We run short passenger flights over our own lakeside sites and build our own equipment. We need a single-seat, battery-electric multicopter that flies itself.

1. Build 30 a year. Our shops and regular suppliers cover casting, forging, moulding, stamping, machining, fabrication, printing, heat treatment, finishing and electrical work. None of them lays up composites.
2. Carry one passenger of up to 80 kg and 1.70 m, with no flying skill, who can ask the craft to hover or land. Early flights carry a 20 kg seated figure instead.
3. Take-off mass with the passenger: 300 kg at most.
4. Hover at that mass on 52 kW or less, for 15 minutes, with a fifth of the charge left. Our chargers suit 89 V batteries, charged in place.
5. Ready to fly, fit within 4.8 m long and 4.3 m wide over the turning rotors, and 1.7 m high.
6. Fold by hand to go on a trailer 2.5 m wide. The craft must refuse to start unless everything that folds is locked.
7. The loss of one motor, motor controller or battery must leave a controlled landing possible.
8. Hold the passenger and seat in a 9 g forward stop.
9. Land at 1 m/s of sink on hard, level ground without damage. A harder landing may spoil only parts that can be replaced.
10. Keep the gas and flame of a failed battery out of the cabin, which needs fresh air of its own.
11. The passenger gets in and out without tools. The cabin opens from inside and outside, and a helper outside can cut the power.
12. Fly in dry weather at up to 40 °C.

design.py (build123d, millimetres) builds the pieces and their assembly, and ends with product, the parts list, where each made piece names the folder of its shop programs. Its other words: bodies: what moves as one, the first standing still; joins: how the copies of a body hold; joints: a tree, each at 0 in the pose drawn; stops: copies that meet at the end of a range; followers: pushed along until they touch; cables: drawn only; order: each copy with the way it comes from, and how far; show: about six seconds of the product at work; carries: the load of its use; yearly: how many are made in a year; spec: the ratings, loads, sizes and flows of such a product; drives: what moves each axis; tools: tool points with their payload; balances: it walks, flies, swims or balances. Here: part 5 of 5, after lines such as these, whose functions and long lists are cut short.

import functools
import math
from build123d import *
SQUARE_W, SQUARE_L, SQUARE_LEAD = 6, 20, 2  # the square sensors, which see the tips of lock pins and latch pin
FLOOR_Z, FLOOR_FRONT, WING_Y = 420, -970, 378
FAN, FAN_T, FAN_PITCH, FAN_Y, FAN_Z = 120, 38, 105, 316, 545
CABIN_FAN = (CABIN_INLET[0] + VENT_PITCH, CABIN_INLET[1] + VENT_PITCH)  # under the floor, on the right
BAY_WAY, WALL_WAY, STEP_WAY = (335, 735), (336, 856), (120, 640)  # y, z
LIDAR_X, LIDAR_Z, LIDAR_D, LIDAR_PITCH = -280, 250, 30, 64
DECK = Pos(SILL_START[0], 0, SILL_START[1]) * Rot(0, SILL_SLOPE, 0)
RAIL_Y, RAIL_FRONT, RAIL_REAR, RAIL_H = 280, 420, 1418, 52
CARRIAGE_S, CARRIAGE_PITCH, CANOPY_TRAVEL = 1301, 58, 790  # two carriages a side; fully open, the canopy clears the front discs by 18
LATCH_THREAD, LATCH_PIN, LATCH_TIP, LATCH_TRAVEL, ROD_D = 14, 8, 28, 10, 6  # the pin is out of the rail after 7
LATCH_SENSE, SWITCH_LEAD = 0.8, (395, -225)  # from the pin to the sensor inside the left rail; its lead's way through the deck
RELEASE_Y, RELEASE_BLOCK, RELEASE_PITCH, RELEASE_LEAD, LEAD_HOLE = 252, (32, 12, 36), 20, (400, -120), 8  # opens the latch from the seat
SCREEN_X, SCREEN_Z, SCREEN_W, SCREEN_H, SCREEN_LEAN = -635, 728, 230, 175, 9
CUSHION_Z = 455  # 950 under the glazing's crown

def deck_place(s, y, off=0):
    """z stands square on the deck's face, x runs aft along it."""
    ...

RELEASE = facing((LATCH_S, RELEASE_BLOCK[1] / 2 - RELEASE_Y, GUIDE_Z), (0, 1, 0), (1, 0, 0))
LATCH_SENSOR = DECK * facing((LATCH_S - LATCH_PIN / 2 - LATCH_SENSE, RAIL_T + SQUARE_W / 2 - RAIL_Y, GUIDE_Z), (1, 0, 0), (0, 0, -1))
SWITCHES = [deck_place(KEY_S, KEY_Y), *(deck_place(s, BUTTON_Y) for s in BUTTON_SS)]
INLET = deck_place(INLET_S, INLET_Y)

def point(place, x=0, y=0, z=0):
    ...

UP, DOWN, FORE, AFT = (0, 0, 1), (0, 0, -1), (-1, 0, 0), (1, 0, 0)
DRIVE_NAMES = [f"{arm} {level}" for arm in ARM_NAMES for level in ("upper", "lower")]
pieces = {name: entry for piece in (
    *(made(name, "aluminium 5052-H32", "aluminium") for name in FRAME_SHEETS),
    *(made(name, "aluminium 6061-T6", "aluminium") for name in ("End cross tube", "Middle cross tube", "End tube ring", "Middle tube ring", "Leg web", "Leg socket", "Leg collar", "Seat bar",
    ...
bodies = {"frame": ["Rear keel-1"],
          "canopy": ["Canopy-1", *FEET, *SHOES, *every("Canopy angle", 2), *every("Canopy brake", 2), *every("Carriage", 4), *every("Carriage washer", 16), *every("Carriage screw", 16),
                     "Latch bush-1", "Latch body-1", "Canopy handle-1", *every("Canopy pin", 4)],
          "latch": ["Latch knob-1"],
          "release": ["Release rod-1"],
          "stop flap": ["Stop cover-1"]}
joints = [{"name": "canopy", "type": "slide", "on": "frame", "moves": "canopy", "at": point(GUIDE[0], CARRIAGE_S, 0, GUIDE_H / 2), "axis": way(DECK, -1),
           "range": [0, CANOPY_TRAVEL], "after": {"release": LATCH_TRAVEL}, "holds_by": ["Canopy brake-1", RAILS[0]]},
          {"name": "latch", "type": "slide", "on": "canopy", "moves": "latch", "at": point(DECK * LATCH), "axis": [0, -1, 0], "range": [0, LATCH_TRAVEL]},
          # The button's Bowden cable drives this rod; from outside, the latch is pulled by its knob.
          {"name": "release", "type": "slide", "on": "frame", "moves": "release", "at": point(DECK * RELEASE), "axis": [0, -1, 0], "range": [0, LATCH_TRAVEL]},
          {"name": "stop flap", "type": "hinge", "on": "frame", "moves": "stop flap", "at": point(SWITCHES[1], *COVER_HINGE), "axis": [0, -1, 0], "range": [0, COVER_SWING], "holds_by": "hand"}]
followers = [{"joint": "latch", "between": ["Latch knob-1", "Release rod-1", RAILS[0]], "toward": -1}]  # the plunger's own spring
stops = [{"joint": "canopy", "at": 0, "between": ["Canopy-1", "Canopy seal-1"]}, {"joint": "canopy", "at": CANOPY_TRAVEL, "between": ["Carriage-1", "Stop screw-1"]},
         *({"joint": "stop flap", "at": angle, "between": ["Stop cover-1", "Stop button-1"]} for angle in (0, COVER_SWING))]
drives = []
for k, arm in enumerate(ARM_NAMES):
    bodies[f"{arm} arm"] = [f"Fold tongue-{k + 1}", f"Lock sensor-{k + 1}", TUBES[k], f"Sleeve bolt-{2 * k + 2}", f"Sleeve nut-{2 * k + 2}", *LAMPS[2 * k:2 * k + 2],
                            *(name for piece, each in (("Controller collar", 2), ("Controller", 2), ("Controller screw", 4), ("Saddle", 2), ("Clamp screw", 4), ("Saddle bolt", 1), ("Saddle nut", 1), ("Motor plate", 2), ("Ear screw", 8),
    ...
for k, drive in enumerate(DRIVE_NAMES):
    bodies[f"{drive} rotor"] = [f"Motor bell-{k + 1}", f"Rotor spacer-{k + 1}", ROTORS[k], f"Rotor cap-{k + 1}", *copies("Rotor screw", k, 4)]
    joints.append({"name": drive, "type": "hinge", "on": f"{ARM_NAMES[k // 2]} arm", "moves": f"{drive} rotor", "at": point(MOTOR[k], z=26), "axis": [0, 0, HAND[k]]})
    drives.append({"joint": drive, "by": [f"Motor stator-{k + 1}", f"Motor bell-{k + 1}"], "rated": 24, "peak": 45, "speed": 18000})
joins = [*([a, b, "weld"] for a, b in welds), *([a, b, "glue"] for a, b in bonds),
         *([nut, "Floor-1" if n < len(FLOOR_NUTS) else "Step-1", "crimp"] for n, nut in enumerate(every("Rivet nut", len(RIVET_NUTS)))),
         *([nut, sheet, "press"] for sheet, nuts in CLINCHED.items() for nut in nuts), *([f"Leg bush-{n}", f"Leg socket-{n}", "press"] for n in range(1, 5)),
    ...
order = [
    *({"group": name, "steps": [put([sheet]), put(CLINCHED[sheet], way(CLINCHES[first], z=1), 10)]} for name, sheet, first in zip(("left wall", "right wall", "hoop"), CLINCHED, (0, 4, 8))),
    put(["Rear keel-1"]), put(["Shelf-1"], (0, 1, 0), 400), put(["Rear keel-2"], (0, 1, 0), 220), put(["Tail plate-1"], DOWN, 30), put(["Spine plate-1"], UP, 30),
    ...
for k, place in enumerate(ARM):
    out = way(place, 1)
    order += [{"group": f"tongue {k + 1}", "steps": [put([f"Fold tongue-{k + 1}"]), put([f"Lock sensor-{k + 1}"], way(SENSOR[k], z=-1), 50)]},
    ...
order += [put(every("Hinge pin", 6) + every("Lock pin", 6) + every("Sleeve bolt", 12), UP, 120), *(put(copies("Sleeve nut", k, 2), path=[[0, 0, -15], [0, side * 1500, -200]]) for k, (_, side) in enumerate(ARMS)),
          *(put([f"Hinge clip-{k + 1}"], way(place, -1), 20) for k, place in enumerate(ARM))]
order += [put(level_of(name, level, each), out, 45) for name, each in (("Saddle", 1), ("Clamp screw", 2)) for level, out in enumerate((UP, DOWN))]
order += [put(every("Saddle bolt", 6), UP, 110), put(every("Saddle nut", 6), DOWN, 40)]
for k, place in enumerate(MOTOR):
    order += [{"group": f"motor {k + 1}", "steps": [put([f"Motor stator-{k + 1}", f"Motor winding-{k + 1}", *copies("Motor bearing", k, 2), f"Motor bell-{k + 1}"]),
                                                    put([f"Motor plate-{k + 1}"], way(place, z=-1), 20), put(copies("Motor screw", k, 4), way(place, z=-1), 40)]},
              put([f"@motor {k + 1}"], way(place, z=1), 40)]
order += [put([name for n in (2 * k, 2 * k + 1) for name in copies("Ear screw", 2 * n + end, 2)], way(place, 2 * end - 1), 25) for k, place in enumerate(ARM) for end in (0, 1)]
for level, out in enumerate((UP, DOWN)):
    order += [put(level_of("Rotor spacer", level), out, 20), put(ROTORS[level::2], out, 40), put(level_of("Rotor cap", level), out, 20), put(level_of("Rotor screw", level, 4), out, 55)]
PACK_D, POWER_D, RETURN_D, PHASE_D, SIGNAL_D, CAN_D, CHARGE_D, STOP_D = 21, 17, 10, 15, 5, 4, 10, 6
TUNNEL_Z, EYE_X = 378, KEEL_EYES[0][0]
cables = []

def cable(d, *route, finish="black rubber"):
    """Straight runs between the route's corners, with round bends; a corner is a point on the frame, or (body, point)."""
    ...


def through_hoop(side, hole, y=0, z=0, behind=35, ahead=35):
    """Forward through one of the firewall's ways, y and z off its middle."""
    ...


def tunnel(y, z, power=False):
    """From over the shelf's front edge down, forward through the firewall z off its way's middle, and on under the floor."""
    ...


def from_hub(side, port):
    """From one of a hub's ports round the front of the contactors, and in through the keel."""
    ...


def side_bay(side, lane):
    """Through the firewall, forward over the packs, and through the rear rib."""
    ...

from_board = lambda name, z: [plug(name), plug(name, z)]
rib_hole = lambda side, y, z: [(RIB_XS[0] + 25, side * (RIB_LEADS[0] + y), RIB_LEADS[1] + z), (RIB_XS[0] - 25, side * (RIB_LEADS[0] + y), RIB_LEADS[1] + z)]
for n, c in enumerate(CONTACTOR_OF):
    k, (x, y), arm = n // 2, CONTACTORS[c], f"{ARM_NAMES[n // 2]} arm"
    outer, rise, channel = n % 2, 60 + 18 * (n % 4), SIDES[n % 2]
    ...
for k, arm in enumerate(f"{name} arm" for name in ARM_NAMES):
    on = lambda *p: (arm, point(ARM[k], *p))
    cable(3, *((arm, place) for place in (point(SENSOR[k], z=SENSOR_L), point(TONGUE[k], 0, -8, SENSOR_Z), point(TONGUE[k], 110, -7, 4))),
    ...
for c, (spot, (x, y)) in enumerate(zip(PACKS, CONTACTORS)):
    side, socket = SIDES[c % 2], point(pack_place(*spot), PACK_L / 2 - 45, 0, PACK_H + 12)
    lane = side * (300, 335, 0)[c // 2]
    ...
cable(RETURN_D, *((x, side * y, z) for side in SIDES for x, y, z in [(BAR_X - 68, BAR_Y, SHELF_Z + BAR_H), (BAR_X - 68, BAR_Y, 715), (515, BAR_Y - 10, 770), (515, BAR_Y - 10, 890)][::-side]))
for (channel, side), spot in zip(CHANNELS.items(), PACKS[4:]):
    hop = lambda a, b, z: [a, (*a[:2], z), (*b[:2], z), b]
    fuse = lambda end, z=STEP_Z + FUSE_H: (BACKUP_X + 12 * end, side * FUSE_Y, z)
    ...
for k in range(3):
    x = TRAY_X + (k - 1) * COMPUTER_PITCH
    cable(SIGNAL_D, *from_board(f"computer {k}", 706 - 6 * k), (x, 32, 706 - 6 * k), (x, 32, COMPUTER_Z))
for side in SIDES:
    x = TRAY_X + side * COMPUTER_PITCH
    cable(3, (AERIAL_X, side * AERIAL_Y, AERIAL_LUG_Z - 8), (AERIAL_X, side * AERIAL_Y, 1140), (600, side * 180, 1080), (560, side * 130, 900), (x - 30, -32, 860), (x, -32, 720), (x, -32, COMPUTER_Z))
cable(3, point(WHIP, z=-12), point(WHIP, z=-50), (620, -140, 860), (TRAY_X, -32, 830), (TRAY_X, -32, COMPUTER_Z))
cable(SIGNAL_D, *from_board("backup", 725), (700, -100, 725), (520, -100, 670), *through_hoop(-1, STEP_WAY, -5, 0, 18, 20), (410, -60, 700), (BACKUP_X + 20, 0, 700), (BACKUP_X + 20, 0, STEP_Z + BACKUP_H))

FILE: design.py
cable(SIGNAL_D, *from_hub(-1, 10), *tunnel(-6, 0), (SCREEN_X, -3, TUNNEL_Z), (SCREEN_X, -3, FLOOR_Z))
cable(SIGNAL_D, *from_hub(1, 10), *tunnel(6, 0), (LIDAR_X, 8, TUNNEL_Z), (LIDAR_X, 8, LIDAR_Z + 26))
cable(4, *from_board("fan cabin", 745), (560, 10, 745), *tunnel(0, 6), (-500, 4, TUNNEL_Z + 6), (EYE_X + 120, 8, TUNNEL_Z + 6), (EYE_X + 10, 8, 352), (EYE_X + 10, 130, 356), (EYE_X + 30, 130, 400), (CABIN_FAN[0] - FAN / 2, 130, 400))
cable(CAN_D, *from_hub(1, 11)[:2], (560, 325, 800), *through_hoop(1, WALL_WAY, 0, 0, 35, 20), (430, 320, 810), point(INLET, z=-75), point(INLET, z=-39.5))
sensed, lead = LATCH_SENSOR * Pos(0, 0, -SQUARE_W / 2), deck_place(*SWITCH_LEAD)
cable(SQUARE_LEAD, *from_hub(-1, 11)[:2], *side_bay(-1, 2), (-480, -380, 630), *rib_hole(-1, 0, 4), (-800, -328, 650), (-985, -265, 700), point(lead, z=-22), point(lead, z=14),
      point(deck_place(RAIL_FRONT - 12, 12 - RAIL_Y, 8)), point(sensed, SQUARE_L + 1.5), point(sensed, SQUARE_L - SQUARE_W / 2))
cable(SIGNAL_D, point(DECK * RELEASE, z=26), point(DECK * RELEASE, z=75), point(deck_place(*RELEASE_LEAD), z=28), point(deck_place(*RELEASE_LEAD), z=-22), (-1060, 200, 720), (-985, 272, 700),
      (-800, 328, 645), *reversed(rib_hole(1, -4, 3)), (-530, 306, 636), point(SWITCHES[2], -35, -12, -38), point(SWITCHES[2], -15, -12, -38))  # the Bowden cable of the latch's release

product = {
    "name": "Single-seat eVTOL multicopter",
    "yearly": 30,
    "pieces": pieces,
    "bodies": bodies,
    "joins": joins,
    "joints": joints,
    "stops": stops,
    "followers": followers,
    "drives": drives,
    "tools": [{"on": "Seat-1", "at": [-260, 0, CUSHION_Z], "payload_kg": 80}],
    "balances": True,
    "carries": [{"on": ["Seat-1"], "newtons": 800}],
    "cables": cables,
    "order": order,
    "show": [{"move": {"release": LATCH_TRAVEL}, "seconds": 0.3}, {"move": {"canopy": CANOPY_TRAVEL}, "seconds": 1.2}, {"move": {"canopy": 0}, "seconds": 1.2}, {"move": {"release": 0}, "seconds": 0.3},
             {"light": True, "seconds": 0.3}, {"move": {drive: 1440 for drive in DRIVE_NAMES}, "seconds": 3.5, "steady": True}],
    "spec": {"size": [4200, None, 1500], "grams": 240000, "volts": 89, "watts": 52000,
             "loads": [{"on": "Seat-1", "newtons": 7600, "way": FORE, "at": [-150, 0, 720]}]},  # seat and occupant at 9 g
}
